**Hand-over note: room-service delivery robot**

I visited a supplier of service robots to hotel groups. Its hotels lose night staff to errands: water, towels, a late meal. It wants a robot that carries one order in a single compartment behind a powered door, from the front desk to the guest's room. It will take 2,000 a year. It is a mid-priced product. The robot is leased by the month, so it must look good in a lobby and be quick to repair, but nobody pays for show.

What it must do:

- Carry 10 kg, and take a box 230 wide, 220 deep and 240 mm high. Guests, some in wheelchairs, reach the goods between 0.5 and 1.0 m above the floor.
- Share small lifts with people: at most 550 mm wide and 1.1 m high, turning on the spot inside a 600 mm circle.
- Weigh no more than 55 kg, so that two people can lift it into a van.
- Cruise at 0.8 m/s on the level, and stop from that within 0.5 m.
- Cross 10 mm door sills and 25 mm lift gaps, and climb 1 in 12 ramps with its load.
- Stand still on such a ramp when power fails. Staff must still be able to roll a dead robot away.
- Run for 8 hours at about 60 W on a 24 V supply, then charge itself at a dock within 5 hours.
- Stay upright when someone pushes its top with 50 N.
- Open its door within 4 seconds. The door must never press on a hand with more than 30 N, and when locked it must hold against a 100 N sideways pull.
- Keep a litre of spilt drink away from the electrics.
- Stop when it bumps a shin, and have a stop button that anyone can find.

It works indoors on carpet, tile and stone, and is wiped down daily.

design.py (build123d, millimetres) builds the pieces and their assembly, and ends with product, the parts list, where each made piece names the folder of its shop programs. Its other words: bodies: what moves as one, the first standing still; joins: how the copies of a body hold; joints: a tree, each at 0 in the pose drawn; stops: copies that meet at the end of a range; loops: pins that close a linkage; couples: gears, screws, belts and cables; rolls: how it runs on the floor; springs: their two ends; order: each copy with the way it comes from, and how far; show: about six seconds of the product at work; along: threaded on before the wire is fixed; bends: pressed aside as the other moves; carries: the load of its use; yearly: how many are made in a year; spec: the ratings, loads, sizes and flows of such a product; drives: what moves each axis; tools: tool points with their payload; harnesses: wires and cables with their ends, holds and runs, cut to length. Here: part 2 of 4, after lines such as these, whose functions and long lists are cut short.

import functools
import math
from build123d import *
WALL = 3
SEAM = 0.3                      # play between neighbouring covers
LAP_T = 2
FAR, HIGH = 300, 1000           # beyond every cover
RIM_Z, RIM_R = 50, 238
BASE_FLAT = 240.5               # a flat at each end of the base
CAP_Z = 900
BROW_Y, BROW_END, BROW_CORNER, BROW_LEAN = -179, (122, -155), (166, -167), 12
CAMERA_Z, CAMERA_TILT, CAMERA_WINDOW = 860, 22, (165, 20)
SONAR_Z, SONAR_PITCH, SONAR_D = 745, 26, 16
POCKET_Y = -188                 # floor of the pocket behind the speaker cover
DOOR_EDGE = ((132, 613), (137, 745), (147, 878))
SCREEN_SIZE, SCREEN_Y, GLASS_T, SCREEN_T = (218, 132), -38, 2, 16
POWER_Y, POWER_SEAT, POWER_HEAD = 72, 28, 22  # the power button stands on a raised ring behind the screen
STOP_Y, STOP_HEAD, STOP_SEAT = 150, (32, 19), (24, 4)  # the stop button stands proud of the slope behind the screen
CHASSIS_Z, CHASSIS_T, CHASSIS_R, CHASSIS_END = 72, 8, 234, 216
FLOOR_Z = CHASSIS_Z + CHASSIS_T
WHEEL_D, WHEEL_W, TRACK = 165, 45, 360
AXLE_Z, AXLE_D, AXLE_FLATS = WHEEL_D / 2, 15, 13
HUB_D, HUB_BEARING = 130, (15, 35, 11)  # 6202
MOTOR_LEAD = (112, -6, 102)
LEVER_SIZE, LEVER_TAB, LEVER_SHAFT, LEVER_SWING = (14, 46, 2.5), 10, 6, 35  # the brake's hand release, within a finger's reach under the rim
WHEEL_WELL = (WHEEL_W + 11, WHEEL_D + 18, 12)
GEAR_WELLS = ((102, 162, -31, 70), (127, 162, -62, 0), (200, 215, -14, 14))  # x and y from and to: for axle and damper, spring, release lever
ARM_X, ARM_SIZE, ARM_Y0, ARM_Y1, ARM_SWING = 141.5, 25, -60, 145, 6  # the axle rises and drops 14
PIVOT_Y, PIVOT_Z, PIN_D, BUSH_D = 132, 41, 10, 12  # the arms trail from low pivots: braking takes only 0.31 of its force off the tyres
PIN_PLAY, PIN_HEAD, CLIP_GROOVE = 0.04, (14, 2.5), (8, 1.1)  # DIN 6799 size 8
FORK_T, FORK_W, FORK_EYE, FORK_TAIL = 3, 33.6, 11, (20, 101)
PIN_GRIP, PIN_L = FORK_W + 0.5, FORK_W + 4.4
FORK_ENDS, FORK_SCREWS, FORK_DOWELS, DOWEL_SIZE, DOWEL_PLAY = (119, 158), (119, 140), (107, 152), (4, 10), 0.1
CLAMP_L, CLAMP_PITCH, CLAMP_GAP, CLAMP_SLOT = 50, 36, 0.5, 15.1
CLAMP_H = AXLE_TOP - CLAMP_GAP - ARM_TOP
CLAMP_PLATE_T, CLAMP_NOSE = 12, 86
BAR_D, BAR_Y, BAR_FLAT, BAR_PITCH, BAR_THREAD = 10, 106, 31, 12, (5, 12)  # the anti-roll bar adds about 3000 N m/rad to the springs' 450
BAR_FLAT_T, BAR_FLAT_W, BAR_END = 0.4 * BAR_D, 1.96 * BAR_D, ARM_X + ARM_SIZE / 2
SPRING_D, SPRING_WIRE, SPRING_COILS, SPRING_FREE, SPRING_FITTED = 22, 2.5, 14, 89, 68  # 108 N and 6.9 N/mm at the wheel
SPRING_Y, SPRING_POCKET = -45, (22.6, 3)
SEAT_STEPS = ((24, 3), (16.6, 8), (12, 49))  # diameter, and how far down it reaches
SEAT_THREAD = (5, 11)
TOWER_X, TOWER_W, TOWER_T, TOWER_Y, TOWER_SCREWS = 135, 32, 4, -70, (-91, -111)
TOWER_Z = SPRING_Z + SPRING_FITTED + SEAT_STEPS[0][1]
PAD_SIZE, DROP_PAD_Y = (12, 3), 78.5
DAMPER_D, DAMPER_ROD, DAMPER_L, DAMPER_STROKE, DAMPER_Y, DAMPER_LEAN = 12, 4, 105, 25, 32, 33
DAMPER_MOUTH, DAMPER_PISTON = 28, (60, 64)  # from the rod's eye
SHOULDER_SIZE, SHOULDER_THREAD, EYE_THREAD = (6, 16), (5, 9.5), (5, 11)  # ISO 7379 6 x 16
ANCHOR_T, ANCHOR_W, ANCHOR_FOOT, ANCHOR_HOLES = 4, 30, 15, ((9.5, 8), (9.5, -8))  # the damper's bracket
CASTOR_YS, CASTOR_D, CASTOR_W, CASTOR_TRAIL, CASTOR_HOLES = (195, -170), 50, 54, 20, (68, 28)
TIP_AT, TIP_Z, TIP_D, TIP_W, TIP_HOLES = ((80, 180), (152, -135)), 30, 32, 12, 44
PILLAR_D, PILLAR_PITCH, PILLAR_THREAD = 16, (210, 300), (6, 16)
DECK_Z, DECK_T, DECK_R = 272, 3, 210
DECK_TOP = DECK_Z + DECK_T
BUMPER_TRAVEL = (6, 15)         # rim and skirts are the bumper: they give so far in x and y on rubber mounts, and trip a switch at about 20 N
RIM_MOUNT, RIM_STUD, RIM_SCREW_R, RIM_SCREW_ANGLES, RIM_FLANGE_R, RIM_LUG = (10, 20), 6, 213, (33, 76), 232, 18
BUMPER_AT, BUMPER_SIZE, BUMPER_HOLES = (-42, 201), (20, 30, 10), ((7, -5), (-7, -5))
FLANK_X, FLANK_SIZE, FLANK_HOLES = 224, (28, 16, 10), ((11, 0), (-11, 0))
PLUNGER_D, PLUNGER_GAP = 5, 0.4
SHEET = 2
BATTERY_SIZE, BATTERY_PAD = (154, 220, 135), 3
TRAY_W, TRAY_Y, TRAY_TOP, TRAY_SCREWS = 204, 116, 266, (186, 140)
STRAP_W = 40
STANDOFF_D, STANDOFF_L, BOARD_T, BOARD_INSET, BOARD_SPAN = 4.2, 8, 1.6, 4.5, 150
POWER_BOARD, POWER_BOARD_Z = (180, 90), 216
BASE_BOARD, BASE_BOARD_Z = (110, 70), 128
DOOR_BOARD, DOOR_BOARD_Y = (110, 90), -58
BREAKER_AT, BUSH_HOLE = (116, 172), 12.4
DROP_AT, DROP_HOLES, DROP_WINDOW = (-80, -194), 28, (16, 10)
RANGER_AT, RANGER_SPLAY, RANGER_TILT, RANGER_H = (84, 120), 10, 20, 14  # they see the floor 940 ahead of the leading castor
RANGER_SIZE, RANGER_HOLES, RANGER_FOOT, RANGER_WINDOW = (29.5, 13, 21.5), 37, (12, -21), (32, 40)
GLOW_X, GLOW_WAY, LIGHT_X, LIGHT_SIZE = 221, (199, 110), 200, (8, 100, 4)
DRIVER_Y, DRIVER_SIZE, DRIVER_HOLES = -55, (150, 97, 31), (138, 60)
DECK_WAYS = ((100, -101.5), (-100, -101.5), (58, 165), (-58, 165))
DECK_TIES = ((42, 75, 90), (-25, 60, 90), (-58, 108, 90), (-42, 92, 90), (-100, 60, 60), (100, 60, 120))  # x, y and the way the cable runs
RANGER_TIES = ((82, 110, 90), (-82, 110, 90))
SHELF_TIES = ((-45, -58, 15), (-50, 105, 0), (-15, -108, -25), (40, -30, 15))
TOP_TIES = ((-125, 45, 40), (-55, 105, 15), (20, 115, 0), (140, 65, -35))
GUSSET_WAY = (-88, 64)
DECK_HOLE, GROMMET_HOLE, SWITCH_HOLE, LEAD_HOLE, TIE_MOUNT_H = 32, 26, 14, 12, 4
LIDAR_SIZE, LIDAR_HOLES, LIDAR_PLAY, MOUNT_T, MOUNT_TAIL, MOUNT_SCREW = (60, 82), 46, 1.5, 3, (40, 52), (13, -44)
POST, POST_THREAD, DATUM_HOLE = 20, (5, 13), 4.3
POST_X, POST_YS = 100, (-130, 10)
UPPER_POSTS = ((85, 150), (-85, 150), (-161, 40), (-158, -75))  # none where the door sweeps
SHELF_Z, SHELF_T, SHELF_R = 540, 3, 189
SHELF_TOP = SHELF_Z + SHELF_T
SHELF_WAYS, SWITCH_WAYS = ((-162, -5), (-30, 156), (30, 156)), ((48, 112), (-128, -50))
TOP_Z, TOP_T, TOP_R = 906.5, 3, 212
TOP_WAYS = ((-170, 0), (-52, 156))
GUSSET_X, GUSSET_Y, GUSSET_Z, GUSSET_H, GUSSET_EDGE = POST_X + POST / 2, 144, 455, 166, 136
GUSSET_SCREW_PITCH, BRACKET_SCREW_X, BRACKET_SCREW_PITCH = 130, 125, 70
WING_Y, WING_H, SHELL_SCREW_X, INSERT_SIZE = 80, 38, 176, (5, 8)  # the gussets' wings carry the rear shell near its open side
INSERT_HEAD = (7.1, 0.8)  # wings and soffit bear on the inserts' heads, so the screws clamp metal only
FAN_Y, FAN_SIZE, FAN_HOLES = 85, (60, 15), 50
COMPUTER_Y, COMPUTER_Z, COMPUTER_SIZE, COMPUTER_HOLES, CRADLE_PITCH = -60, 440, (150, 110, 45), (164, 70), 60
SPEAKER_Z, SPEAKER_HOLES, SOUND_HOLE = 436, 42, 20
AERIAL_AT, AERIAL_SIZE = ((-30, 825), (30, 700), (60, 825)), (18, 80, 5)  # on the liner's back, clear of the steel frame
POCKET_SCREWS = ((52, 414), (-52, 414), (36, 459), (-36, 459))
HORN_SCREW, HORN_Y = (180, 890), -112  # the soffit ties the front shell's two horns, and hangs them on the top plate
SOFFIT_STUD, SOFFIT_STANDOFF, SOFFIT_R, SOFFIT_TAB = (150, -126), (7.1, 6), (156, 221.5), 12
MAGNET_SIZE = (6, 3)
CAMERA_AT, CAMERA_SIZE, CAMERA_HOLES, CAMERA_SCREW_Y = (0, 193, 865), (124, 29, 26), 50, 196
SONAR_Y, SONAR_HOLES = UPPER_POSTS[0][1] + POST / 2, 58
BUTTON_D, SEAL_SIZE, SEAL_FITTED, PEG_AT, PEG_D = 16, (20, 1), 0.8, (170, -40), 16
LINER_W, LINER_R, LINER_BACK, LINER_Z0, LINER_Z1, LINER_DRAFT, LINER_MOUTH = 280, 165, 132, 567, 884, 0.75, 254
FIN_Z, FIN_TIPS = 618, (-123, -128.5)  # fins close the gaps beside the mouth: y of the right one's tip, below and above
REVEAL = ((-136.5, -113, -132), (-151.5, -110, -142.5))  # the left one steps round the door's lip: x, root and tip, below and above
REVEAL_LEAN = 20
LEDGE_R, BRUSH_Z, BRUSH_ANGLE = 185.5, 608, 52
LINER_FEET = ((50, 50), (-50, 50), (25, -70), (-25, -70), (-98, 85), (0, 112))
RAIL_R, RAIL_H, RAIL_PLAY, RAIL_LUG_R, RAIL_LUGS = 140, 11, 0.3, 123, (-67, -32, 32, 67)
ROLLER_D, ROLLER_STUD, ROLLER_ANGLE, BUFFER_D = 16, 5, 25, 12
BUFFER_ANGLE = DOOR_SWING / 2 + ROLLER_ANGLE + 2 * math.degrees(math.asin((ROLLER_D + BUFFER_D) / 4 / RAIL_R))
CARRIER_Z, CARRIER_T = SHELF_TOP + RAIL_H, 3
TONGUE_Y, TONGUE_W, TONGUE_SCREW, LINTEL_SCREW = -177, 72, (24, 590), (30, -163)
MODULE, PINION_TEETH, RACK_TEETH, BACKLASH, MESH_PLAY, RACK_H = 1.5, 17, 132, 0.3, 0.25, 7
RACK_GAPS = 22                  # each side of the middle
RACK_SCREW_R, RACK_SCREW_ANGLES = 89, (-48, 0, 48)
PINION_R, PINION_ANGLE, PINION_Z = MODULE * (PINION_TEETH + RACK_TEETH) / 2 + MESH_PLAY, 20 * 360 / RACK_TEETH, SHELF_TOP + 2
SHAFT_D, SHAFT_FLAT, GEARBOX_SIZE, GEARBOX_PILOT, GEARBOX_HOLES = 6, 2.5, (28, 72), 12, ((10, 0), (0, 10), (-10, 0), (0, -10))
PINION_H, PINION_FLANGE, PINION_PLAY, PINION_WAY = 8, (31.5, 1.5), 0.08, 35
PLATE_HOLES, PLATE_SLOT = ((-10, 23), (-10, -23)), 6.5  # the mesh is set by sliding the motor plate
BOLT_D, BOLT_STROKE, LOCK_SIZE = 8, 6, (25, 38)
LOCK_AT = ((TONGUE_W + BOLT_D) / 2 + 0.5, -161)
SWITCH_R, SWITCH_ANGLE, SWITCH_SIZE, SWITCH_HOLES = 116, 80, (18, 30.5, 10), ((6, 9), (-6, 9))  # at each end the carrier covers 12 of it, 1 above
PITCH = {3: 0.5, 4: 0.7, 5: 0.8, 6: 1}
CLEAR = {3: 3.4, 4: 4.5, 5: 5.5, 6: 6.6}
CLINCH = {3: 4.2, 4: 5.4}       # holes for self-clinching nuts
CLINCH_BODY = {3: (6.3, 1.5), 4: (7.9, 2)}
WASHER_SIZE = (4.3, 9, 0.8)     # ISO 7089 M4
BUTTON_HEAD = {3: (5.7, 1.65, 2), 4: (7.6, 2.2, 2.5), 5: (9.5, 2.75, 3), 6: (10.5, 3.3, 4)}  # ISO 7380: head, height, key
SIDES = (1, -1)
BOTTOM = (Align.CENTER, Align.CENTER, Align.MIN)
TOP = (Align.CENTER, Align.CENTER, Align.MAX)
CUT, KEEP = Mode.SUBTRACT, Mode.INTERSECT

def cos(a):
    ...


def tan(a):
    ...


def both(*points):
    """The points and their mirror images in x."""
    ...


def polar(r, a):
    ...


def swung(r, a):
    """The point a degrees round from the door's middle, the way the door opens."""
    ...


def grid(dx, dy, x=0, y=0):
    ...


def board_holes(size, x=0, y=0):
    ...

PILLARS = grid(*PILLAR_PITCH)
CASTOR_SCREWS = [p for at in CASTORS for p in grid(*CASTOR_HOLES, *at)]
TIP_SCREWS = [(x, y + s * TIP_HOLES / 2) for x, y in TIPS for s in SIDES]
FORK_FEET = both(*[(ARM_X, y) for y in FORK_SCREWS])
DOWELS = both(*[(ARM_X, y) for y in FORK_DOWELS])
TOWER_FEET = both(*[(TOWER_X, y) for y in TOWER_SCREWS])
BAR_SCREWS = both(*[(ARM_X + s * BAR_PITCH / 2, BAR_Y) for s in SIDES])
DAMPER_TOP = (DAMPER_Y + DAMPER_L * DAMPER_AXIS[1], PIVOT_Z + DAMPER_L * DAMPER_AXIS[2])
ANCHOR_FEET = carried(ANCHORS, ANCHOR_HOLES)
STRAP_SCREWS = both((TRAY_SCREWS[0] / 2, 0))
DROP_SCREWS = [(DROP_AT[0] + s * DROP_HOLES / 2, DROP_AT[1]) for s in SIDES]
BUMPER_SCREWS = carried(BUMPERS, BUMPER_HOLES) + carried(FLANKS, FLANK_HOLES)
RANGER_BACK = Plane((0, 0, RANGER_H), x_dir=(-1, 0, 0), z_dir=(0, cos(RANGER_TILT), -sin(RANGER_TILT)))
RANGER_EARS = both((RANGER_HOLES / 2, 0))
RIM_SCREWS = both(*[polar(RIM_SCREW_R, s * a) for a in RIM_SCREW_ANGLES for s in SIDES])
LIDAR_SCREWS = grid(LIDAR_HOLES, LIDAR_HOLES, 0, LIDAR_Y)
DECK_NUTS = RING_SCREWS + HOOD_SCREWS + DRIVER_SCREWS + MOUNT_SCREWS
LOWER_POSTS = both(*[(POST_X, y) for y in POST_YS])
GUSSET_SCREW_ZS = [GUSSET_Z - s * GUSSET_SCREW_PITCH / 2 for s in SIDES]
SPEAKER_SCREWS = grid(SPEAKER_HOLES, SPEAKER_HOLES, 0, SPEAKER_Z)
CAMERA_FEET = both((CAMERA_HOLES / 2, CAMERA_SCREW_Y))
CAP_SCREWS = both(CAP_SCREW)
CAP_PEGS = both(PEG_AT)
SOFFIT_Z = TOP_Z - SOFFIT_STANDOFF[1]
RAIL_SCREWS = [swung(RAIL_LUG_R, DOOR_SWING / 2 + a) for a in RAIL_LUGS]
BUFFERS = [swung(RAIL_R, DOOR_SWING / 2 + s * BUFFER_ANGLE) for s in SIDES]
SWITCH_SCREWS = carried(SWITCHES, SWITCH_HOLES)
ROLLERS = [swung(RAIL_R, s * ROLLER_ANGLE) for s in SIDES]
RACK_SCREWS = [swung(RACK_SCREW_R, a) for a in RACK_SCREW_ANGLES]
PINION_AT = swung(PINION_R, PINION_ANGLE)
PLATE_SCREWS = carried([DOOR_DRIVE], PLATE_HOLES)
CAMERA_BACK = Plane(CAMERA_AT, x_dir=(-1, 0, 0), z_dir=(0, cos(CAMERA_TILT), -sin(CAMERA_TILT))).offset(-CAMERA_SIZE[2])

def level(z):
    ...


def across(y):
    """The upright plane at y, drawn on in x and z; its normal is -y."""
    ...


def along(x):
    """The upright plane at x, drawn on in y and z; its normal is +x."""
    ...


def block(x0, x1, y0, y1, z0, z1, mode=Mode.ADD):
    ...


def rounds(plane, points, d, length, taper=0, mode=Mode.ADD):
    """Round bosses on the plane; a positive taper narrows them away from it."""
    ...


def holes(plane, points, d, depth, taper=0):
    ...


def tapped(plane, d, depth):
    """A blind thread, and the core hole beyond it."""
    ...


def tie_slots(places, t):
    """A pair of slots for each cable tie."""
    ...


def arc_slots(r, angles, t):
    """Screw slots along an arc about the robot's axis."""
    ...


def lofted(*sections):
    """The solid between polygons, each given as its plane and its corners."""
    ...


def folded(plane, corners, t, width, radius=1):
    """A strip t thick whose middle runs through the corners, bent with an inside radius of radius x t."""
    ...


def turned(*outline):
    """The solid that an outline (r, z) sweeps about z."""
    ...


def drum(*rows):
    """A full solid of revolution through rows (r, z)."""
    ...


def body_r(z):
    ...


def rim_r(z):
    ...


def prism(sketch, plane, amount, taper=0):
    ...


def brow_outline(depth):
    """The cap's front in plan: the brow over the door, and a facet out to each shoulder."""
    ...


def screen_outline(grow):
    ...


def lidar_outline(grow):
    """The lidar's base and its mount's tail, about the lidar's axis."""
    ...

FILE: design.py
# ================================================================ chassis and suspension
def make_chassis():
    """Its outline leaves the bumper its travel."""
    with BuildPart() as part:
        with BuildSketch(mode=Mode.PRIVATE) as wells:
            with Locations((TRACK / 2, 0)):
                Rectangle(*WHEEL_WELL[:2])
            for x0, x1, y0, y1 in GEAR_WELLS:
                Polygon((x0, y0), (x1, y0), (x1, y1), (x0, y1), align=None)
            fillet([corner for corner in wells.vertices() if abs(corner.Y) < WHEEL_D / 2], 3)
            fillet([corner for corner in wells.vertices() if abs(corner.Y) > WHEEL_D / 2], WHEEL_WELL[2])
            mirror(about=Plane.YZ)
        with BuildSketch():
            Rectangle(2 * FAR, 2 * CHASSIS_END)
            for s in SIDES:
                with Locations((0, s * (BUMPER_TRAVEL[1] - BUMPER_TRAVEL[0]))):
                    Circle(CHASSIS_R, mode=KEEP)
            add(wells.sketch, mode=CUT)
            with Locations(*both(GLOW_WAY)):  # ways for the floor lights' leads
                Circle(LEAD_HOLE / 2, mode=CUT)
            with Locations(DROP_AT):
                RectangleRounded(*DROP_WINDOW, 3, mode=CUT)
        extrude(amount=CHASSIS_T)
        for points, d in ((PILLARS, CLEAR[6]), (FORK_FEET + TOWER_FEET, 6), (CASTOR_SCREWS + TIP_SCREWS + ANCHOR_FEET, 5), (DROP_SCREWS + BUMPER_SCREWS, 3),
                          ([BREAKER_AT], BUSH_HOLE), (DOWELS, DOWEL_SIZE[0]), (RIM_SCREWS + grid(*TRAY_SCREWS) + STRAP_SCREWS, 4)):
            holes(level(0), points, d, CHASSIS_T)
    return part.part


def make_swing_arm():
    """Origin on the pivot's axis."""
    half, axle = ARM_SIZE / 2, -PIVOT_Y
    with BuildPart() as part:
        block(-half, half, ARM_Y0 - PIVOT_Y, ARM_Y1 - PIVOT_Y, -half, half)
        holes(along(-half), [(0, 0)], BUSH_D, ARM_SIZE)
        chamfer(part.edges().filter_by(GeomType.CIRCLE), 0.5)
        holes(level(half), [(0, axle + SPRING_Y)], SPRING_POCKET[0], -SPRING_POCKET[1])
        holes(level(half), [(0, axle + s * CLAMP_PITCH / 2) for s in SIDES], 6, -ARM_SIZE)
        for s in SIDES:  # threads for the anti-roll bar, and for the damper on either side
            for face, (d, depth) in ((Plane((s * BAR_PITCH / 2, axle + BAR_Y, half), z_dir=(0, 0, -1)), BAR_THREAD),
                                     (Plane((s * half, axle + DAMPER_Y, 0), z_dir=(-s, 0, 0)), EYE_THREAD)):
                holes(face, [(0, 0)], d, depth)
                holes(face, [(0, 0)], d - PITCH[d], ARM_SIZE)
    return part.part


def make_axle_clamp():
    """Stands on the arm and holds the axle in its slot; origin in its top face."""
    with BuildPart() as part:
        Box(ARM_SIZE, CLAMP_L, CLAMP_H, align=TOP)
        Box(ARM_SIZE, CLAMP_SLOT, AXLE_FLATS - CLAMP_GAP, align=TOP, mode=CUT)
        holes(level(0), [(0, s * CLAMP_PITCH / 2) for s in SIDES], CLEAR[6], -CLAMP_H)
    return part.part


def make_clamp_plate():
    """Presses on the axle's upper flat; its nose ends the drop on a pad. Origin on that flat."""
    with BuildPart() as part:
        block(-ARM_SIZE / 2, ARM_SIZE / 2, -CLAMP_L / 2, CLAMP_NOSE, 0, CLAMP_PLATE_T)
        holes(level(0), [(0, s * CLAMP_PITCH / 2) for s in SIDES], CLEAR[6], CLAMP_PLATE_T)
    return part.part


def make_anti_roll_bar():
    """Its flattened ends are screwed on both arms, so it twists when the body leans. Origin in its middle."""
    flat = BAR_END - BAR_FLAT
    round_to = flat - 1.2 * BAR_D
    with BuildPart() as part:
        rounds(along(-round_to), [(0, 0)], BAR_D, 2 * round_to)
        for s in SIDES:
            with BuildSketch(along(s * round_to)):
                Circle(BAR_D / 2)
            with BuildSketch(along(s * flat)) as section:
                SlotOverall(BAR_FLAT_W, BAR_FLAT_T)
            loft()
            extrude(section.sketch, amount=s * BAR_FLAT)
        holes(level(-BAR_D), [(x, 0) for x, _ in BAR_SCREWS], CLEAR[5], 2 * BAR_D)
    return part.part


def make_pivot_bracket():
    """Hangs under the chassis; two dowels aim it, and with it the wheel. Origin on the chassis, z toward the pivot."""
    x, z, (heel, nose) = (FORK_W - FORK_T) / 2, CHASSIS_Z - PIVOT_Z, [y - PIVOT_Y for y in FORK_ENDS]
    with BuildPart() as part:
        add(folded(Plane.XZ, [(-x, z + FORK_EYE), (-x, FORK_T / 2), (x, FORK_T / 2), (x, z + FORK_EYE)], FORK_T, FAR))
        with BuildSketch(Plane.YZ) as cheek:
            Polygon((heel, -1), (nose, -1), (nose, 13), (FORK_EYE, z + FORK_EYE), (heel, z + FORK_EYE), align=None)
            fillet(cheek.vertices().group_by(Axis.Y)[-1], 6)
        extrude(amount=FORK_W, both=True, mode=KEEP)
        block(-FORK_TAIL[0] / 2, FORK_TAIL[0] / 2, FORK_TAIL[1] - PIVOT_Y, heel, 0, FORK_T)
        holes(along(-FORK_W), [(0, z)], PIN_D, 2 * FORK_W)
        for ys, d in ((FORK_SCREWS, CLEAR[6]), (FORK_DOWELS, DOWEL_SIZE[0] + DOWEL_PLAY)):
            holes(level(0), [(0, y - PIVOT_Y) for y in ys], d, FORK_T)
    return part.part


def make_pivot_pin():
    r, groove = (PIN_D - PIN_PLAY) / 2, CLIP_GROOVE[0] / 2
    return drum((PIN_HEAD[0] / 2, -PIN_HEAD[1]), (PIN_HEAD[0] / 2, 0), (r, 0), (r, PIN_GRIP), (groove, PIN_GRIP), (groove, PIN_GRIP + CLIP_GROOVE[1]),
                (r, PIN_GRIP + CLIP_GROOVE[1]), (r, PIN_L - 0.8), (r - 0.8, PIN_L))


def make_spring():
    with BuildPart() as part:
        Cylinder(SPRING_D / 2, SPRING_FITTED, align=BOTTOM)
        Cylinder(SPRING_D / 2 - SPRING_WIRE, SPRING_FITTED, align=BOTTOM, mode=CUT)
    return part.part


def make_spring_seat():
    """Centres the spring's upper end; its stem carries the pad that ends the rise."""
    with BuildPart() as part:
        for d, length in SEAT_STEPS:
            Cylinder(d / 2, length, align=BOTTOM)
        tapped(level(0), *SEAT_THREAD)
    return part.part


def make_spring_tower():
    z, t = TOWER_Z - FLOOR_Z, TOWER_T
    with BuildPart() as part:
        add(folded(Plane.YZ, [(SPRING_Y + SEAT_STEPS[0][0] / 2, z + t / 2), (TOWER_Y, z + t / 2), (TOWER_Y, t / 2), (TOWER_SCREWS[-1] - 12, t / 2)], t, TOWER_W, 1.5))
        holes(level(z), both((ARM_X - TOWER_X, SPRING_Y)), CLEAR[5], t)
        holes(level(0), [(0, y) for y in TOWER_SCREWS], CLEAR[6], t)
    return part.part


def make_damper_bracket():
    """Origin on the chassis, in the face that the damper's screw seats on."""
    z, t = DAMPER_TOP[1] - FLOOR_Z, ANCHOR_T
    with BuildPart() as part:
        add(folded(Plane.XZ, [(-t / 2, z + 9), (-t / 2, t / 2), (ANCHOR_FOOT, t / 2)], t, ANCHOR_W))
        fillet(part.edges().filter_by(Axis.X).group_by(Axis.Z)[-1], 8)
        holes(along(0), [(0, z)], SHOULDER_THREAD[0], -t)
        holes(level(0), ANCHOR_HOLES, CLEAR[5], t)
    return part.part


def make_pillar():
    length = DECK_Z - FLOOR_Z
    with BuildPart() as part:
        Cylinder(PILLAR_D / 2, length, align=BOTTOM)
        tapped(level(0), *PILLAR_THREAD)
        tapped(-level(length), *PILLAR_THREAD)
    return part.part


def make_battery_tray():
    """Its tall end carries the power board and the base board."""
    y, t = TRAY_Y - SHEET / 2, SHEET
    with BuildPart() as part:
        add(folded(Plane.YZ, [(-y, 16), (-y, t / 2), (y, t / 2), (y, TRAY_TOP - FLOOR_Z)], t, TRAY_W))
        for s in SIDES:
            block(s * (POWER_BOARD[0] / 2 + 3), s * TRAY_W, 0, FAR, 16, FAR, CUT)
        holes(level(0), grid(*TRAY_SCREWS) + STRAP_SCREWS, CLEAR[4], t)
        holes(across(TRAY_Y), board_holes(POWER_BOARD, 0, POWER_BOARD_Z - FLOOR_Z) + board_holes(BASE_BOARD, 0, BASE_BOARD_Z - FLOOR_Z), STANDOFF_D, t)
    return part.part


def make_battery_strap():
    x, z, t = BATTERY_SIZE[0] / 2 + 2, BATTERY_SIZE[2] + BATTERY_PAD - 1 + SHEET / 2, SHEET  # it squeezes the pad by 1
    with BuildPart() as part:
        add(folded(Plane.XZ, [(-TRAY_W / 2, t / 2), (-x, t / 2), (-x, z), (x, z), (x, t / 2), (TRAY_W / 2, t / 2)], t, STRAP_W))
        holes(level(0), STRAP_SCREWS, CLEAR[5], t)
    return part.part


def make_battery_pad():
    with BuildPart() as part:
        with BuildSketch():
            RectangleRounded(BATTERY_SIZE[0] - 10, STRAP_W - 4, 3)
        extrude(amount=BATTERY_PAD)
    return part.part


def make_deck():
    with BuildPart() as part:
        Cylinder(DECK_R, DECK_T, align=BOTTOM)
        for points, d in ((PILLARS, CLEAR[6]), (LOWER_POSTS, CLEAR[5]), (LIDAR_SCREWS, BUTTON_HEAD[3][0] + 0.5), (DECK_NUTS, CLINCH[4]),
                          (DECK_WAYS, DECK_HOLE)):
            holes(level(0), points, d, DECK_T)
        tie_slots(DECK_TIES + RANGER_TIES, DECK_T)
        with BuildSketch():  # air from below
            with Locations((0, -155)), GridLocations(20, 0, 7, 1):
                SlotOverall(50, 10, rotation=90)
        extrude(amount=DECK_T, mode=CUT)
    return part.part


def make_lidar_mount():
    """Screwed down by its tail, from above; the heads of the lidar's screws locate it in the deck."""
    with BuildPart() as part:
        with BuildSketch():
            add(lidar_outline(0))
            with GridLocations(LIDAR_HOLES, LIDAR_HOLES, 2, 2):
                Circle(CLEAR[3] / 2, mode=CUT)
        extrude(amount=MOUNT_T)
        holes(level(0), both(MOUNT_SCREW), CLEAR[4], MOUNT_T)
    return part.part


def make_ranger_bracket():
    """Origin on the hood's roof, under the ranger's back."""
    t = SHEET
    top = RANGER_BACK.from_local_coords((0, 7, -t / 2))
    with BuildPart() as part:
        add(folded(Plane.YZ, [(top.Y, top.Z), (top.Y - (top.Z - t / 2) * tan(RANGER_TILT), t / 2), (RANGER_FOOT[1] - 7, t / 2)], t, RANGER_HOLES + 13))
        holes(level(0), both(RANGER_FOOT), CLINCH[3], t)
        holes(RANGER_BACK, RANGER_EARS, CLINCH[3], -t)
    return part.part


# ================================================================ upper frame
def post_section():
    """20 x 20 profile with 6 mm slots."""
    half = POST / 2
    with BuildSketch() as sketch:
        Rectangle(POST, POST)
        chamfer(sketch.vertices(), 0.8)
        with PolarLocations(0, 4):
            Polygon((half, 3.1), (half - 1.8, 3.1), (half - 1.8, 5.5), (6.6, 5.5), (3.9, 2.8), (3.9, -2.8), (6.6, -5.5), (half - 1.8, -5.5), (half - 1.8, -3.1),
                    (half, -3.1), align=None, mode=CUT)
        Circle(2.1, mode=CUT)
    return sketch.sketch


def datums(z0, z1, heights):
    """Where a post is drilled across: at these heights, whichever end is up."""
    return [at for z in heights for at in (z - z0, z1 - z)]


def post(z0, z1, face, heights):
    """The slot screws' tips enter its cross holes, which set the height of what they clamp."""
    length = z1 - z0
    with BuildPart() as part:
        extrude(post_section(), amount=length)
        holes(level(0), [(0, 0)], *POST_THREAD)
        holes(-level(length), [(0, 0)], *POST_THREAD)
        holes(face, [(0, z) for z in datums(z0, z1, heights)], DATUM_HOLE, -POST)
    return part.part


def make_lower_post():
    return post(DECK_TOP, SHELF_Z, along(POST / 2), GUSSET_SCREW_ZS)


def make_upper_post():
    return post(SHELF_TOP, TOP_Z, across(-POST / 2), [SONAR_Z])


def make_gusset():
    """Braces two posts and carries shells and electrics; turned over, it serves the other side."""
    x, y, z, t = GUSSET_X + SHEET / 2, GUSSET_Y - SHEET / 2, (GUSSET_H - WING_H) / 2, SHEET
    with BuildPart() as part:
        add(folded(Plane.XY, [(GUSSET_EDGE, -y), (x, -y), (x, FAN_Y + FAN_SIZE[0] / 2 + 7)], t, GUSSET_H))
        for s in SIDES:
            block(0, FAR, WING_Y - 4 * t, FAR, s * (z - WING_H / 2 - 2 * t), s * FAR, CUT)
            add(folded(level(s * z), [(x, 0), (x, WING_Y - t / 2), (SHELL_SCREW_X + 7, WING_Y - t / 2)], t, WING_H))
        for points, d in (([(at, s * GUSSET_SCREW_PITCH / 2) for at in POST_YS for s in SIDES], CLEAR[4]),
                          ([(COMPUTER_Y + s * CRADLE_PITCH / 2, 0) for s in SIDES], CLEAR[4]),
                          (board_holes(DOOR_BOARD, DOOR_BOARD_Y, 0), STANDOFF_D), ([(FAN_Y, 0)], FAN_SIZE[0] - 3), (grid(FAN_HOLES, FAN_HOLES, FAN_Y), CLINCH[4]),
                          ([(GUSSET_WAY[0], s * GUSSET_WAY[1]) for s in SIDES], GROMMET_HOLE)):
            holes(along(GUSSET_X), points, d, t)
        holes(across(WING_Y), [(SHELL_SCREW_X, s * z) for s in SIDES], CLEAR[5], t)
        holes(across(-GUSSET_Y), [(BRACKET_SCREW_X, s * BRACKET_SCREW_PITCH / 2) for s in SIDES], CLINCH[4], -t)
    return part.part


def make_computer_tray():
    x, z, t = GUSSET_X - SHEET / 2, GUSSET_Z - COMPUTER_Z, SHEET
    with BuildPart() as part:
        add(folded(Plane.XZ, [(-x, z + 9), (-x, -t / 2), (x, -t / 2), (x, z + 9)], t, 96))
        holes(along(-GUSSET_X), both((CRADLE_PITCH / 2, z)), CLINCH[4], 2 * GUSSET_X)
        holes(level(0), grid(*COMPUTER_HOLES), CLINCH[4], -t)
    return part.part


def make_speaker_bracket():
    """Carries the speaker, and takes the front shell's screws."""
    foot, web, t = -GUSSET_Y - SHEET / 2, POCKET_Y + WALL + SHEET / 2, SHEET
    with BuildPart() as part:
        add(folded(Plane.XY, [(-GUSSET_EDGE, foot), (-72, foot), (-72, web), (72, web), (72, foot), (GUSSET_EDGE, foot)], t, 104))
        holes(across(-GUSSET_Y), grid(2 * BRACKET_SCREW_X, BRACKET_SCREW_PITCH), CLEAR[5], t)
        for points, d in ((POCKET_SCREWS, CLINCH[4]), (SPEAKER_SCREWS, CLINCH[3]), ([(0, SPEAKER_Z)], 48)):
            holes(across(web + t / 2), [(x, z - GUSSET_Z) for x, z in points], d, t)
    return part.part


def make_shelf():
    with BuildPart() as part:
        Cylinder(SHELF_R, SHELF_T, align=BOTTOM)
        for points, d in ((LOWER_POSTS + list(UPPER_POSTS), CLEAR[5]), ([*LINER_FEET, *PLATE_SCREWS], CLINCH[4]), (RAIL_SCREWS + BUFFERS + SWITCH_SCREWS, 3),
                          ([PINION_AT], PINION_WAY), ([(0, 0)], 8), ([LOCK_AT], BUSH_HOLE), (SHELF_WAYS, GROMMET_HOLE),
                          (SWITCH_WAYS, SWITCH_HOLE)):
            holes(level(0), points, d, SHELF_T)
        tie_slots(SHELF_TIES, SHELF_T)
    return part.part


def make_top_plate():
    with BuildPart() as part:
        with BuildSketch() as plan:
            Circle(TOP_R)
            with Locations((0, -FAR / 2 - 144)):
                Rectangle(2 * FAR, FAR, mode=CUT)
            fillet(plan.vertices().group_by(Axis.Y)[0], 10)
            Circle(RAIL_R + 15)
            with Locations((0, -35)):
                RectangleRounded(150, 110, 25, mode=CUT)
        extrude(amount=TOP_T)
        for points, d in ((UPPER_POSTS, CLEAR[5]), (RAIL_SCREWS, CLINCH[3]), (CAP_SCREWS, CLINCH[4]), (CAP_PEGS, PEG_D + 4),
                          (CAMERA_FEET, CLEAR[4]), (both(SOFFIT_STUD), CLEAR[5]), (TOP_WAYS, GROMMET_HOLE)):
            holes(level(0), points, d, TOP_T)
        tie_slots(TOP_TIES, TOP_T)
    return part.part


def make_soffit():
    """Ties the front shell's horns, backs the jambs, and shuts the room behind the brow. Origin in its underside, on the robot's axis."""
    t, (x, z) = SHEET, (HORN_SCREW[0], HORN_SCREW[1] - SOFFIT_Z)
    with BuildPart() as part:
        with BuildSketch():
            add(brow_outline(WALL + LAP_T + 2 * SEAM + (SOFFIT_Z + t - CAP_Z) * tan(BROW_LEAN)))
            Circle(SOFFIT_R[1], mode=KEEP)
            Circle(SOFFIT_R[0], mode=CUT)
            with Locations((0, HORN_Y - 2 * t)):
                Rectangle(2 * FAR, 2 * FAR, align=(Align.CENTER, Align.MIN), mode=CUT)
        extrude(amount=t)
        for s in SIDES:
            add(folded(along(s * x), [(HORN_Y - 3 * t, t / 2), (HORN_Y + t / 2, t / 2), (HORN_Y + t / 2, z - 7)], t, SOFFIT_TAB))
        holes(across(HORN_Y), both((x, z)), CLEAR[5], -t)
        holes(level(0), both(SOFFIT_STUD), SOFFIT_STANDOFF[0], t)
    return part.part


def make_camera_bracket():
    """Origin in the top plate's underside, on the robot's axis."""
    t = SHEET
    back = Plane(Pos(0, 0, -TOP_Z) * CAMERA_BACK.location)
    low = back.from_local_coords((0, -12, -t / 2))
    with BuildPart() as part:
        add(folded(Plane.YZ, [(low.Y, low.Z), (low.Y + (-t / 2 - low.Z) * tan(CAMERA_TILT), -t / 2), (CAMERA_SCREW_Y + 8, -t / 2)], t, CAMERA_HOLES + 18))
        holes(level(0), CAMERA_FEET, CLINCH[4], -t)
        holes(back, both((CAMERA_HOLES / 2, 0)), CLEAR[4], -t)
    return part.part


def make_sonar_bar():
    x = UPPER_POSTS[0][0]
    with BuildPart() as part:
        with BuildSketch():
            RectangleRounded(2 * x + POST, 24, 3)
        extrude(amount=SHEET)
        holes(level(0), both((x, 0)), CLEAR[4], SHEET)
        holes(level(0), both((SONAR_HOLES / 2, 0)), CLINCH[3], SHEET)
    return part.part


# ================================================================ compartment and door drive
def liner_outline(grow):
    with BuildSketch() as sketch:
        Circle(LINER_R + grow)
        Rectangle(2 * FAR, FAR, align=(Align.CENTER, Align.MIN))
        with Locations((0, LINER_BACK + grow)):
            Rectangle(LINER_W + 2 * grow, 2 * FAR, align=(Align.CENTER, Align.MAX), mode=KEEP)
        fillet(sketch.vertices().group_by(Axis.Y)[-1], 40 + grow)
        fillet([v for v in sketch.vertices() if v.Y < 0 and abs(v.X) > LINER_W / 4], 15 + grow)
    return sketch.sketch


def liner_out(inside, z):
    """How far out the liner's drafted wall reaches at z."""
    return inside + WALL + (z - LINER_Z0 + WALL) * tan(LINER_DRAFT)


def liner_body(grow):
    return prism(liner_outline(grow), level(LINER_Z0 - grow), LINER_Z1 - LINER_Z0 + grow, -LINER_DRAFT)


def liner_mouth():
    x, z = LINER_MOUTH / 2, DOOR_EDGE[0][1] - 3
    with BuildSketch() as sketch:
        Polygon((-x, z), (x, z), (x + 7, HIGH), (-x - 7, HIGH), align=None)
        fillet(sketch.vertices().group_by(Axis.Y)[0], 6)
    return prism(sketch.sketch, across(-60), FAR)


def liner_reveal(grow, beyond=0):
    """The corner left of the mouth in which the shut door's lip stands."""
    mouth = 1 - LINER_MOUTH / 2
    return lofted(*[(level(z), [(x - grow, tip - beyond), (mouth, tip - beyond), (mouth, root + grow), (x - grow, root + grow - (mouth - x + grow) * tan(REVEAL_LEAN))])
                    for z, (x, root, tip) in zip((FIN_Z, LINER_Z1), REVEAL)])


def liner_fin():
    """Right of the mouth, out to the door's way."""
    x, root = LINER_MOUTH / 2, -100
    return lofted(*[(level(z), [(x - 1, tip), (x + WALL + lean, tip), (x + WALL + lean, root), (x - 1, root)])
                    for z, lean, tip in zip((FIN_Z, LINER_Z1), (0, 5), FIN_TIPS)])

def make_liner():
    """A tub that keeps spills, open toward the door."""
    under = LINER_Z0 - WALL
    with BuildPart() as part:
        add(liner_body(WALL))
        fillet(part.faces().sort_by(Axis.Z)[0].edges(), 2 + WALL)
        add(liner_fin())
        add(liner_reveal(WALL))
        add(liner_reveal(0, 1), mode=CUT)
        add(liner_body(0), mode=CUT)
        fillet(part.faces().filter_by(Plane.XY).sort_by(Axis.Z)[1].edges(), 2)
        add(liner_mouth(), mode=CUT)
        with BuildSketch(level(under)):  # ribs
            with PolarLocations(0, 2, angular_range=180), GridLocations(50, 0, 4, 1):
                Rectangle(2, 240)
        extrude(amount=-2.5)
        rounds(level(SHELF_TOP), LINER_FEET, 9, under - SHELF_TOP, -1)
        rounds(level(SHELF_TOP), [(0, 0)], 5, under - SHELF_TOP, -1)  # the sprue's stub
        holes(level(SHELF_TOP), LINER_FEET, 5.4, LINER_Z0 - SHELF_TOP, 0.6)
    return part.part


def make_liner_roof():
    with BuildPart() as part:
        extrude(liner_outline(WALL + (LINER_Z1 - LINER_Z0) * tan(LINER_DRAFT)), amount=SHEET)
    return part.part


def make_mat():
    with BuildPart() as part:
        extrude(liner_outline(-2.5), amount=SHEET)
        holes(level(0), LINER_FEET, WASHER_SIZE[1] + 1, SHEET)
    return part.part


def make_door_track():
    """A curved channel about the robot's axis, its middle on +x."""
    a, half = BUFFER_ANGLE + 4, (ROLLER_D + RAIL_PLAY) / 2
    wall = [(half + WALL, 0), (half + WALL - 0.2, RAIL_H), (half + 0.1, RAIL_H), (half, WALL)]
    with BuildPart() as part:
        with BuildSketch(Plane.XZ.rotated((0, 0, -a))):
            Polygon(*[(RAIL_R + u, z) for u, z in wall], *[(RAIL_R - u, z) for u, z in wall[::-1]], align=None)
        revolve(axis=Axis.Z, revolution_arc=2 * a)
        with BuildSketch():
            for angle in RAIL_LUGS:
                with Locations(Rot(0, 0, angle) * Pos(RAIL_LUG_R + 4, 0)):
                    SlotCenterToCenter(8, 10)
        extrude(amount=WALL)
        arc_slots(RAIL_LUG_R, RAIL_LUGS, WALL)
        holes(level(0), [polar(RAIL_R, s * BUFFER_ANGLE) for s in SIDES], 3.8, WALL)
    return part.part


def sector(r0, r1, half):
    """Part of a ring, half degrees to each side of -y."""
    with BuildSketch() as sketch:
        Circle(r1)
        Circle(r0, mode=CUT)
        Polygon((0, 0), swung(2 * FAR, -half), swung(2 * FAR, half), align=None, mode=KEEP)
    return sketch.sketch


def make_lower_carrier():
    """Glides on the lower track, carries the rack, and backs the door's tongue over its whole height."""
    y, z, t = TONGUE_Y + CARRIER_T / 2, TONGUE_SCREW[1] - CARRIER_Z, CARRIER_T
    with BuildPart() as part:
        with BuildSketch() as plan:
            add(sector(RACK_SCREW_R - 7, RAIL_R + 12, ROLLER_ANGLE + 6))
            add(sector(RACK_SCREW_R - 7, RACK_SCREW_R + 8, RACK_SCREW_ANGLES[-1] + 6))
            add(sector(RACK_SCREW_R + 12, RAIL_R - 15, ROLLER_ANGLE - 5), mode=CUT)
            fillet(plan.vertices(), 3)
        extrude(amount=t)
        add(folded(Plane.YZ, [(-RAIL_R, t / 2), (y, t / 2), (y, DOOR_EDGE[0][1] + WALL - CARRIER_Z)], t, TONGUE_W))
        holes(level(0), ROLLERS, CLINCH[4], t)
        arc_slots(RACK_SCREW_R, [a - 90 for a in RACK_SCREW_ANGLES], t)
        holes(across(TONGUE_Y), both((TONGUE_SCREW[0], z)), CLINCH[4], -t)
    return part.part


def make_upper_carrier():
    with BuildPart() as part:
        with BuildSketch() as plan:
            add(sector(RAIL_R - 12, RAIL_R + 12, ROLLER_ANGLE + 6))
            with Locations((0, LINTEL_SCREW[1] + 8)):
                Rectangle(2 * LINTEL_SCREW[0] + 16, 30)
            fillet(plan.vertices(), 3)
        extrude(amount=SHEET)
        holes(level(0), ROLLERS + both(LINTEL_SCREW), CLINCH[4], SHEET)
    return part.part


def tooth(teeth):
    """One tooth on +x, of 20 degrees pressure angle; its flanks are arcs through the involute."""
    r = MODULE * teeth / 2
    base, root, tip = r * cos(20), r - 1.25 * MODULE, r + MODULE

    def involute(radius):
        a = math.acos(min(base / radius, 1))
        return math.degrees(math.tan(a) - a)

    half = 90 / teeth - math.degrees(BACKLASH / 4 / r) + involute(r)
    radii = (max(base, root), r, tip)
    with BuildSketch() as sketch:
        with BuildLine():
            flanks = [[polar(q, s * (half - involute(q))) for q in (root - 0.5, *radii)] for s in SIDES]
            for flank in flanks:
                ThreePointArc(*flank[1:])
            Polyline(flanks[0][1], flanks[0][0], flanks[1][0], flanks[1][1])
            Line(flanks[0][3], flanks[1][3])
        make_face()
    return sketch.sketch


def make_door_rack():
    root, pitch = MODULE * (RACK_TEETH / 2 - 1.25), 360 / RACK_TEETH
    with BuildPart() as part:
        with BuildSketch():
            add(sector(root - 2.5, root, RACK_GAPS * pitch))
            with PolarLocations(0, 2 * RACK_GAPS, -90 - (RACK_GAPS - 0.5) * pitch, 2 * RACK_GAPS * pitch):
                add(tooth(RACK_TEETH))
        extrude(amount=-RACK_H)
        add(prism(sector(RACK_SCREW_R - 6, root - 1, RACK_GAPS * pitch), level(0), -WALL))
        rounds(level(0), RACK_SCREWS, 7, -RACK_H, 1)
        holes(level(0), RACK_SCREWS, 2.3, -RACK_H)
    return part.part


def shaft_outline(play=0):
    """The gearmotor's shaft with its flat."""
    with BuildSketch() as sketch:
        Circle((SHAFT_D + play) / 2)
        with Locations((SHAFT_FLAT + (SHAFT_D + play) / 2, 0)):
            Rectangle(SHAFT_D, SHAFT_D, mode=CUT)
    return sketch.sketch


def pinion_outline():
    with BuildSketch() as sketch:
        Circle(MODULE * (PINION_TEETH / 2 - 1.25))
        with PolarLocations(0, PINION_TEETH, 180):
            add(tooth(PINION_TEETH))
    return sketch.sketch


def make_door_pinion():
    """Bonded on the shaft, whose flat drives it; its flange runs under the rack, so it can't climb off."""
    with BuildPart() as part:
        extrude(pinion_outline(), amount=PINION_H)
        rounds(level(0), [(0, 0)], *PINION_FLANGE)
        extrude(shaft_outline(PINION_PLAY), amount=PINION_H, mode=CUT)
    return part.part


def make_motor_plate():
    """Two screws from below let it down with gearmotor and pinion. Origin on the pinion's axis."""
    x, y = PLATE_HOLES[0]
    with BuildPart() as part:
        with BuildSketch() as plan:
            Circle(GEARBOX_SIZE[0] / 2 + 2)
            with Locations((x, 0)):
                Rectangle(18, 2 * y + 14)
            fillet(plan.vertices(), 3)
            Circle(GEARBOX_PILOT / 2 + 0.1, mode=CUT)
            with Locations(*PLATE_HOLES):
                SlotOverall(PLATE_SLOT, CLEAR[4], mode=CUT)
        extrude(amount=SHEET)
        holes(level(0), GEARBOX_HOLES, CLEAR[3], SHEET)
    return part.part


# ================================================================ boards
def board(size):
    with BuildPart() as part:
        with BuildSketch():
            Rectangle(*size)
        extrude(amount=BOARD_T)
        holes(level(0), board_holes(size), 3.2, BOARD_T)
    return part.part


def make_power_board():
    return board(POWER_BOARD)


def make_base_board():
    return board(BASE_BOARD)


def make_door_board():
    return board(DOOR_BOARD)


# ================================================================ bought units
def make_hub_stator():
    """Axle, winding, encoder and cable elbow; z points inboard, y up."""
    lead = TRACK / 2 - MOTOR_LEAD[0]
    with BuildPart() as part:
        rounds(level(-20), [(0, 0)], AXLE_D, lead + 26)
        for s in SIDES:
            block(-AXLE_D, AXLE_D, s * AXLE_FLATS / 2, s * AXLE_D, WHEEL_W / 2 + 3, FAR, CUT)
        add(turned((0, -8), (10, -8), (10, -2), (34, -2), (34, -12), (54, -12), (54, 12), (34, 12), (34, 2), (28, 2), (28, 6), (10, 6), (10, 8), (0, 8)))
        rounds(across(0), [(0, lead)], -2 * MOTOR_LEAD[1], AXLE_Z - MOTOR_LEAD[2] - 6)
        holes(level(-20), [(0, 0)], LEVER_SHAFT + 0.1, 12)
    return part.part


def make_hub_brake():
    """Springs apply it; 24 V or its lever lift it."""
    return turned((23, -17.8), (33, -17.8), (33, -2), (23, -2))


def make_hub_lever():
    """Turns a cam in the hollow axle, which lifts the brake without current and stays past centre."""
    (width, length, t), face = LEVER_SIZE, -WHEEL_W / 2 - 1
    with BuildPart() as part:
        rounds(level(face), [(0, 0)], width, -t)
        block(-width / 2, width / 2, -length, 0, face - t, face)
        block(-width / 2, width / 2, -length, t - length, face - LEVER_TAB, face)
        rounds(level(face), [(0, 0)], LEVER_SHAFT, -8 - face)
    return part.part


def make_hub_rotor():
    r, w, seat, eye = HUB_D / 2, WHEEL_W / 2, HUB_BEARING[1] / 2, LEVER_SHAFT / 2 + 1
    return turned((eye, -w), (r - 4, -w), (r, 2 - w), (r, w - 2), (r - 4, w), (9, w), (9, 19), (seat, 19), (seat, 8), (seat + 4, 8), (seat + 4, 18), (54.6, 18),
                  (54.6, -18), (seat + 4, -18), (seat + 4, -8), (seat, -8), (seat, -19), (12, -19), (12, -20.5), (eye, -20.5))


def make_hub_bearing():
    bore, outside, width = HUB_BEARING
    return turned((bore / 2, 0), (outside / 2, 0), (outside / 2, width), (bore / 2, width))


def make_tyre():
    with BuildPart() as part:
        Cylinder(WHEEL_D / 2, WHEEL_W)
        fillet(part.edges().filter_by(GeomType.CIRCLE), 8)
        Cylinder(HUB_D / 2, WHEEL_W, mode=CUT)
    return part.part


def make_castor_plate():
    with BuildPart() as part:
        with BuildSketch(level(CHASSIS_Z)):
            RectangleRounded(CASTOR_HOLES[0] + 14, CASTOR_HOLES[1] + 14, 6)
            with GridLocations(*CASTOR_HOLES, 2, 2):
                Circle(CLEAR[5] / 2, mode=CUT)
        extrude(amount=-2.5)
        add(drum((15, 60), (15, 64), (8, 64), (8, 67), (19, 67), (19, CHASSIS_Z - 1)))
    return part.part


def make_castor_fork():
    with BuildPart() as part:
        with BuildSketch(Plane.YZ):
            Polygon((-CASTOR_TRAIL - 9, CASTOR_D / 2), (9 - CASTOR_TRAIL, CASTOR_D / 2), (16, 57), (-18, 57), align=None)
            with Locations((-CASTOR_TRAIL, CASTOR_D / 2)):
                Circle(10)
                Circle(4.05, mode=CUT)
        extrude(amount=5, both=True)
        add(turned((0, 56), (20, 56), (20, 67), (8.05, 67), (8.05, 64.05), (15.05, 64.05), (15.05, 59.9), (0, 59.9)))
    return part.part


def make_castor_wheel():
    with BuildPart() as part:
        Cylinder(CASTOR_D / 2, CASTOR_W)
        Cylinder(CASTOR_D, 10.4, mode=CUT)
        fillet(part.edges().filter_by(GeomType.CIRCLE), 3)
        Cylinder(4, CASTOR_W)
    return part.part


def make_anti_tip_fork():
    with BuildPart() as part:
        with BuildSketch(level(CHASSIS_Z)):
            SlotCenterToCenter(TIP_HOLES, TIP_W + 5, rotation=90)
            with GridLocations(0, TIP_HOLES, 1, 2):
                Circle(CLEAR[5] / 2, mode=CUT)
        extrude(amount=-2.5)
        with BuildSketch(along(TIP_W / 2 + 0.2), along(-TIP_W / 2 - 2.2)):
            Polygon((-6, TIP_Z), (6, TIP_Z), (13, CHASSIS_Z - 1), (-13, CHASSIS_Z - 1), align=None)
            with Locations((0, TIP_Z)):
                Circle(6.5)
        extrude(amount=2)
        rounds(along(-TIP_W / 2 - 1), [(0, TIP_Z)], 6, TIP_W + 2)
    return part.part


def make_anti_tip_wheel():
    with BuildPart() as part:
        Cylinder(TIP_D / 2, TIP_W)
        fillet(part.edges().filter_by(GeomType.CIRCLE), 3)
        Cylinder(3.05, TIP_W, mode=CUT)
    return part.part


def damper_eye(z):
    d, width = SHOULDER_SIZE[0] + 0.1, SHOULDER_SIZE[1] - 1
    rounds(along(-width / 2), [(0, z)], DAMPER_D, width)
    holes(along(-width / 2), [(0, z)], d, width)


def make_damper_tube():
    """Origin in the rod's eye, at half stroke."""
    r, guide, top = DAMPER_D / 2, DAMPER_ROD / 2 + 0.05, DAMPER_L - DAMPER_D / 2
    z0, z1 = DAMPER_PISTON[0] - DAMPER_STROKE / 2, DAMPER_PISTON[1] + DAMPER_STROKE / 2
    with BuildPart() as part:
        add(drum((r - 1, z1), (r - 1, z0), (guide, z0), (guide, DAMPER_MOUTH), (r, DAMPER_MOUTH), (r, top - 2), (r / 2, top - 2), (r / 2, top + 2)))
        damper_eye(DAMPER_L)
    return part.part


def make_damper_rod():
    r, piston = DAMPER_ROD / 2, DAMPER_D / 2 - 1.05
    with BuildPart() as part:
        add(drum((r, 0), (r, DAMPER_PISTON[0]), (piston, DAMPER_PISTON[0]), (piston, DAMPER_PISTON[1])))
        damper_eye(0)
    return part.part


def make_shoulder_screw():
    """Origin in the face that the shoulder seats on."""
    (d, length), (core, reach) = SHOULDER_SIZE, SHOULDER_THREAD
    with BuildPart() as part:
        add(drum((core / 2 - 0.5, -reach), (core / 2, 0.5 - reach), (core / 2, 0), (d / 2, 0), (d / 2, length), (5, length), (5, length + 4.5)))
        socket(length + 4.5, 3, 2.5)
    return part.part


def make_pivot_bush():
    return turned((PIN_D / 2 + 0.02, 1), (9, 1), (9, 0), (BUSH_D / 2, 0), (BUSH_D / 2, -9), (PIN_D / 2 + 0.02, -9))


def make_e_clip():
    with BuildPart() as part:
        add(turned((CLIP_GROOVE[0] / 2, 0), (8, 0), (8, 1), (CLIP_GROOVE[0] / 2, 1)))
        block(0, 10, -3.4, 3.4, 0, 1, CUT)
    return part.part


def make_dowel():
    r, length = DOWEL_SIZE[0] / 2, DOWEL_SIZE[1]
    return drum((r - 0.4, 0), (r, 0.4), (r, length - 0.4), (r - 0.4, length))


def make_rim_mount():
    r, height = RIM_MOUNT[0] / 2, RIM_MOUNT[1]
    return drum((2, -RIM_STUD), (2, 0), (r, 0), (r, height), (2, height), (2, height - RIM_STUD))


def make_stop_pad():
    return drum((PAD_SIZE[0] / 2, -PAD_SIZE[1]), (PAD_SIZE[0] / 2, 0))


def case(size, radius, ears=None, screws=(), d=0):
    """A unit's housing on z = 0, with a mounting flange if it has one."""
    with BuildPart() as part:
        with BuildSketch():
            RectangleRounded(size[0], size[1], radius)
        extrude(amount=size[2])
        if ears:
            with BuildSketch():
                RectangleRounded(*ears, 2)
            extrude(amount=WALL)
        if screws:
            holes(level(0), screws, d, size[2])
    return part.part


def make_battery():
    return case(BATTERY_SIZE, 6)


def make_breaker():
    """The isolator for service and shipping; its waisted knob ends level with the rim's edge."""
    end = RIM_Z - FLOOR_Z
    with BuildPart() as part:
        add(case((30, 18, 32), 2))
        add(drum((5, end), (5, end + 3), (3, end + 6), (3, -CHASSIS_T - 6), (6, -CHASSIS_T - 6), (6, 0)))
        for x in (-9, 9):
            block(x - 0.4, x + 0.4, -3.15, 3.15, 32, 41)
    return part.part


def make_panel_nut(d):
    with BuildPart() as part:
        with BuildSketch():
            RegularPolygon((d + 3) / 2, 6, major_radius=False)
            Circle(d / 2, mode=CUT)
        extrude(amount=3)
    return part.part


def make_drop_sensor():
    return case((20, 14, 10), 2, (DROP_HOLES + 8, 10), both((DROP_HOLES / 2, 0)), CLEAR[3])


def make_floor_ranger():
    return case(RANGER_SIZE, 2, (RANGER_HOLES + 7.5, 8), RANGER_EARS, CLEAR[3])


def plunger_switch(size, screws, wall):
    """Its plunger stands just off the inside of the lower rim, which lies at y = wall."""
    with BuildPart() as part:
        add(case(size, 1, None, screws, CLEAR[3]))
        rounds(across(0), [(0, size[2] / 2)], PLUNGER_D, PLUNGER_GAP - wall)
    return part.part


def make_bumper_switch():
    return plunger_switch(BUMPER_SIZE, BUMPER_HOLES, BASE_FLAT - WALL - SEAM - BUMPER_AT[1])


def make_flank_switch():
    return plunger_switch(FLANK_SIZE, FLANK_HOLES, rim_r(FLOOR_Z + (FLANK_SIZE[2] - PLUNGER_D) / 2) - WALL - FLANK_X)


def make_light_bar():
    return case(LIGHT_SIZE, 1)


def make_motor_driver():
    return case((DRIVER_SIZE[0] - 24, *DRIVER_SIZE[1:]), 3, DRIVER_SIZE[:2], grid(*DRIVER_HOLES), CLEAR[4])


def make_lidar():
    side, height = LIDAR_SIZE
    with BuildPart() as part:
        add(case((side, side, 34), 6))
        add(drum((side / 2 - 1, 34), (side / 2 - 2, height - 4), (side / 2 - 6, height)))
        holes(level(0), grid(LIDAR_HOLES, LIDAR_HOLES), 3, 8)
    return part.part


def make_computer():
    width, depth, height = COMPUTER_SIZE
    with BuildPart() as part:
        add(case(COMPUTER_SIZE, 3, (width + 28, depth - 20), grid(*COMPUTER_HOLES), CLEAR[4]))
        with BuildSketch(level(height)):  # fins
            with GridLocations(0, 8, 1, 13):
                Rectangle(width, 5)
        extrude(amount=-7, mode=CUT)
    return part.part


def make_aerial():
    return case(AERIAL_SIZE, 4)


def make_fan():
    side, depth = FAN_SIZE
    with BuildPart() as part:
        add(case((side, side, depth), 4, None, grid(FAN_HOLES, FAN_HOLES), CLEAR[4]))
        with BuildSketch():
            Circle(side / 2 - 1.5)
            Circle(13, mode=CUT)
            with PolarLocations(20, 7):
                Rectangle(24, 6, rotation=25, mode=CUT)
        extrude(amount=depth, mode=CUT)
    return part.part


def make_speaker():
    with BuildPart() as part:
        add(case((53, 53, WALL), 5, None, grid(SPEAKER_HOLES, SPEAKER_HOLES), CLEAR[3]))
        add(drum((24, WALL), (15, 13), (18, 13), (18, 24)))
        add(drum((23, 0), (8, 8)), mode=CUT)
    return part.part


def make_depth_camera():
    with BuildPart() as part:
        add(case(CAMERA_SIZE, 12))
        holes(level(0), both((CAMERA_HOLES / 2, 0)), 4, 8)
        holes(level(CAMERA_SIZE[2]), both((47, 0), (15, 0)), 9, -1)
    return part.part


def make_sonar():
    with BuildPart() as part:
        add(case((48, 22, 30), 3, (SONAR_HOLES + 8, 12), both((SONAR_HOLES / 2, 0)), CLEAR[3]))
        rounds(level(0), both((SONAR_PITCH / 2, 0)), SONAR_D, round(body_r(SONAR_Z)) - SONAR_Y - SHEET - 1)
    return part.part


def make_touchscreen():
    with BuildPart() as part:
        add(prism(screen_outline(0), level(0), -GLASS_T))
        add(prism(screen_outline(-12), level(0), -SCREEN_T))
    return part.part


def make_stop_button():
    r, head, height = BUTTON_D / 2, STOP_HEAD[0] / 2, STOP_HEAD[1]
    return drum((r - 0.5, -28), (r - 0.5, -10), (r, -10), (r, 0), (10, 0), (10, 4), (6, 4), (6, 10), (head, 10), (head, height - 4), (head - 5, height))


def make_push_button():
    r, head = BUTTON_D / 2, POWER_HEAD / 2
    return drum((r - 0.5, -24), (r - 0.5, -10), (r, -10), (r, 0), (head, 0), (head - 1, 1.5), (r - 1, 1.5), (r - 1, 2))


def make_button_seal():
    r, t = SEAL_SIZE[0] / 2, SEAL_SIZE[1]
    return turned((BUTTON_D / 2, 0), (r, 0), (r, t), (BUTTON_D / 2, t))


def make_gearmotor():
    """Planetary gearbox, motor and encoder; the output stands on z. Without current, a finger pushes the door back."""
    r, length, bore = GEARBOX_SIZE[0] / 2, GEARBOX_SIZE[1], SHAFT_D / 2 + 0.03
    with BuildPart() as part:
        add(drum((r - 0.2, -length), (r - 0.2, -33), (r, -33), (r, 0), (GEARBOX_PILOT / 2, 0), (GEARBOX_PILOT / 2, SHEET)))
        holes(level(0), GEARBOX_HOLES, 3, -7)
        add(drum((10.1, -14.1), (10.1, -7.9), (bore, -7.9), (bore, SHEET)), mode=CUT)
    return part.part


def make_gearmotor_shaft():
    shoulder = PINION_Z - SHELF_Z + SHEET
    with BuildPart() as part:
        add(drum((10, -14), (10, -8), (SHAFT_D / 2, -8), (SHAFT_D / 2, shoulder)))
        add(prism(shaft_outline(), level(0), shoulder + PINION_H))
    return part.part


def make_door_lock():
    """A solenoid under the shelf; its spring holds the bolt up beside the lower carrier's tongue."""
    r, length, bore, floor = LOCK_SIZE[0] / 2, LOCK_SIZE[1], BOLT_D / 2 + 0.05, -14 - BOLT_STROKE
    return drum((r, -length), (r, 0), (6, 0), (6, 9), (bore, 9), (bore, -10), (7.05, -10), (7.05, floor))


def make_lock_bolt():
    r, top = BOLT_D / 2, CARRIER_Z - 1 + BOLT_STROKE - SHELF_Z
    return drum((7, -14), (7, -10), (r, -10), (r, top - 1), (r - 1, top))


def make_sill_brush():
    z0, z1, tip = BRUSH_Z - 6, BRUSH_Z + 1, LEDGE_R - SEAM
    r0, r1 = liner_out(LINER_R, z0), liner_out(LINER_R, z1)
    with BuildPart() as part:
        with BuildSketch(Plane.XZ.rotated((0, 0, -90 - BRUSH_ANGLE))):
            Polygon((r0, z0), (r0 + 1.5, z0), (r0 + 1.5, z1 - 1.5), (tip, z1 - 1.5), (tip, z1), (r1, z1), align=None)
        revolve(axis=Axis.Z, revolution_arc=2 * BRUSH_ANGLE)
        block(-TONGUE_W / 2, TONGUE_W / 2, -FAR, TONGUE_Y + CARRIER_T + SEAM, 0, HIGH, CUT)
    return part.part


def make_roller_stud():
    with BuildPart() as part:
        add(drum((2, -ROLLER_STUD), (2, 0), (4, 0), (4, 1), (3, 1), (3, 6), (4, 6), (4, 7)))
        socket(7, 2.5, 3)
    return part.part


def make_roller_tyre():
    r = ROLLER_D / 2
    return turned((3.02, 1.05), (r - 0.5, 1.05), (r, 1.5), (r, 6.5), (r - 0.5, 7), (4.2, 7), (4.2, 5.95), (3.02, 5.95))


def make_door_buffer():
    return drum((1.5, -6), (1.5, 0), (BUFFER_D / 2, 0), (BUFFER_D / 2, 7))


def make_door_switch():
    """It senses upward at its -y end."""
    return case(SWITCH_SIZE, 1, None, SWITCH_HOLES, CLEAR[3])


def make_grommet(t, hole=GROMMET_HOLE):
    r = hole / 2
    lip = 1.15 * r
    return turned((r - 2, -2), (lip, -2), (lip, 0), (r, 0), (r, t), (r + 2, t), (r + 2, t + 2), (r - 2, t + 2))


def make_tie_mount():
    """The cable runs along x."""
    with BuildPart() as part:
        add(case((13, 13, 1.2), 1))
        block(-4, 4, -2.5, 2.5, 0, TIE_MOUNT_H)
        block(-2.5, 2.5, -2.5, 2.5, 1.2, 3, CUT)
    return part.part


def make_magnet():
    return drum((MAGNET_SIZE[0] / 2, 0), (MAGNET_SIZE[0] / 2, MAGNET_SIZE[1]))


def make_clinch_nut(d):
    outside, height = CLINCH_BODY[d]
    return turned((d / 2, -0.9), (CLINCH[d] / 2, -0.9), (CLINCH[d] / 2, 0), (outside / 2, 0), (outside / 2, height), (d / 2, height))


def make_insert():
    r, head, t = INSERT_SIZE[0] / 2, INSERT_HEAD[0] / 2, INSERT_HEAD[1]
    length = INSERT_SIZE[1] + t
    return turned((2, -length), (r, -length), (r, -t), (head, -t), (head, 0), (2, 0))


def make_washer():
    bore, outside, t = WASHER_SIZE
    return turned((bore / 2, 0), (outside / 2, 0), (outside / 2, t), (bore / 2, t))


def make_standoff(d, outside, length):
    return turned((d / 2, 0), (outside / 2, 0), (outside / 2, length), (d / 2, length))
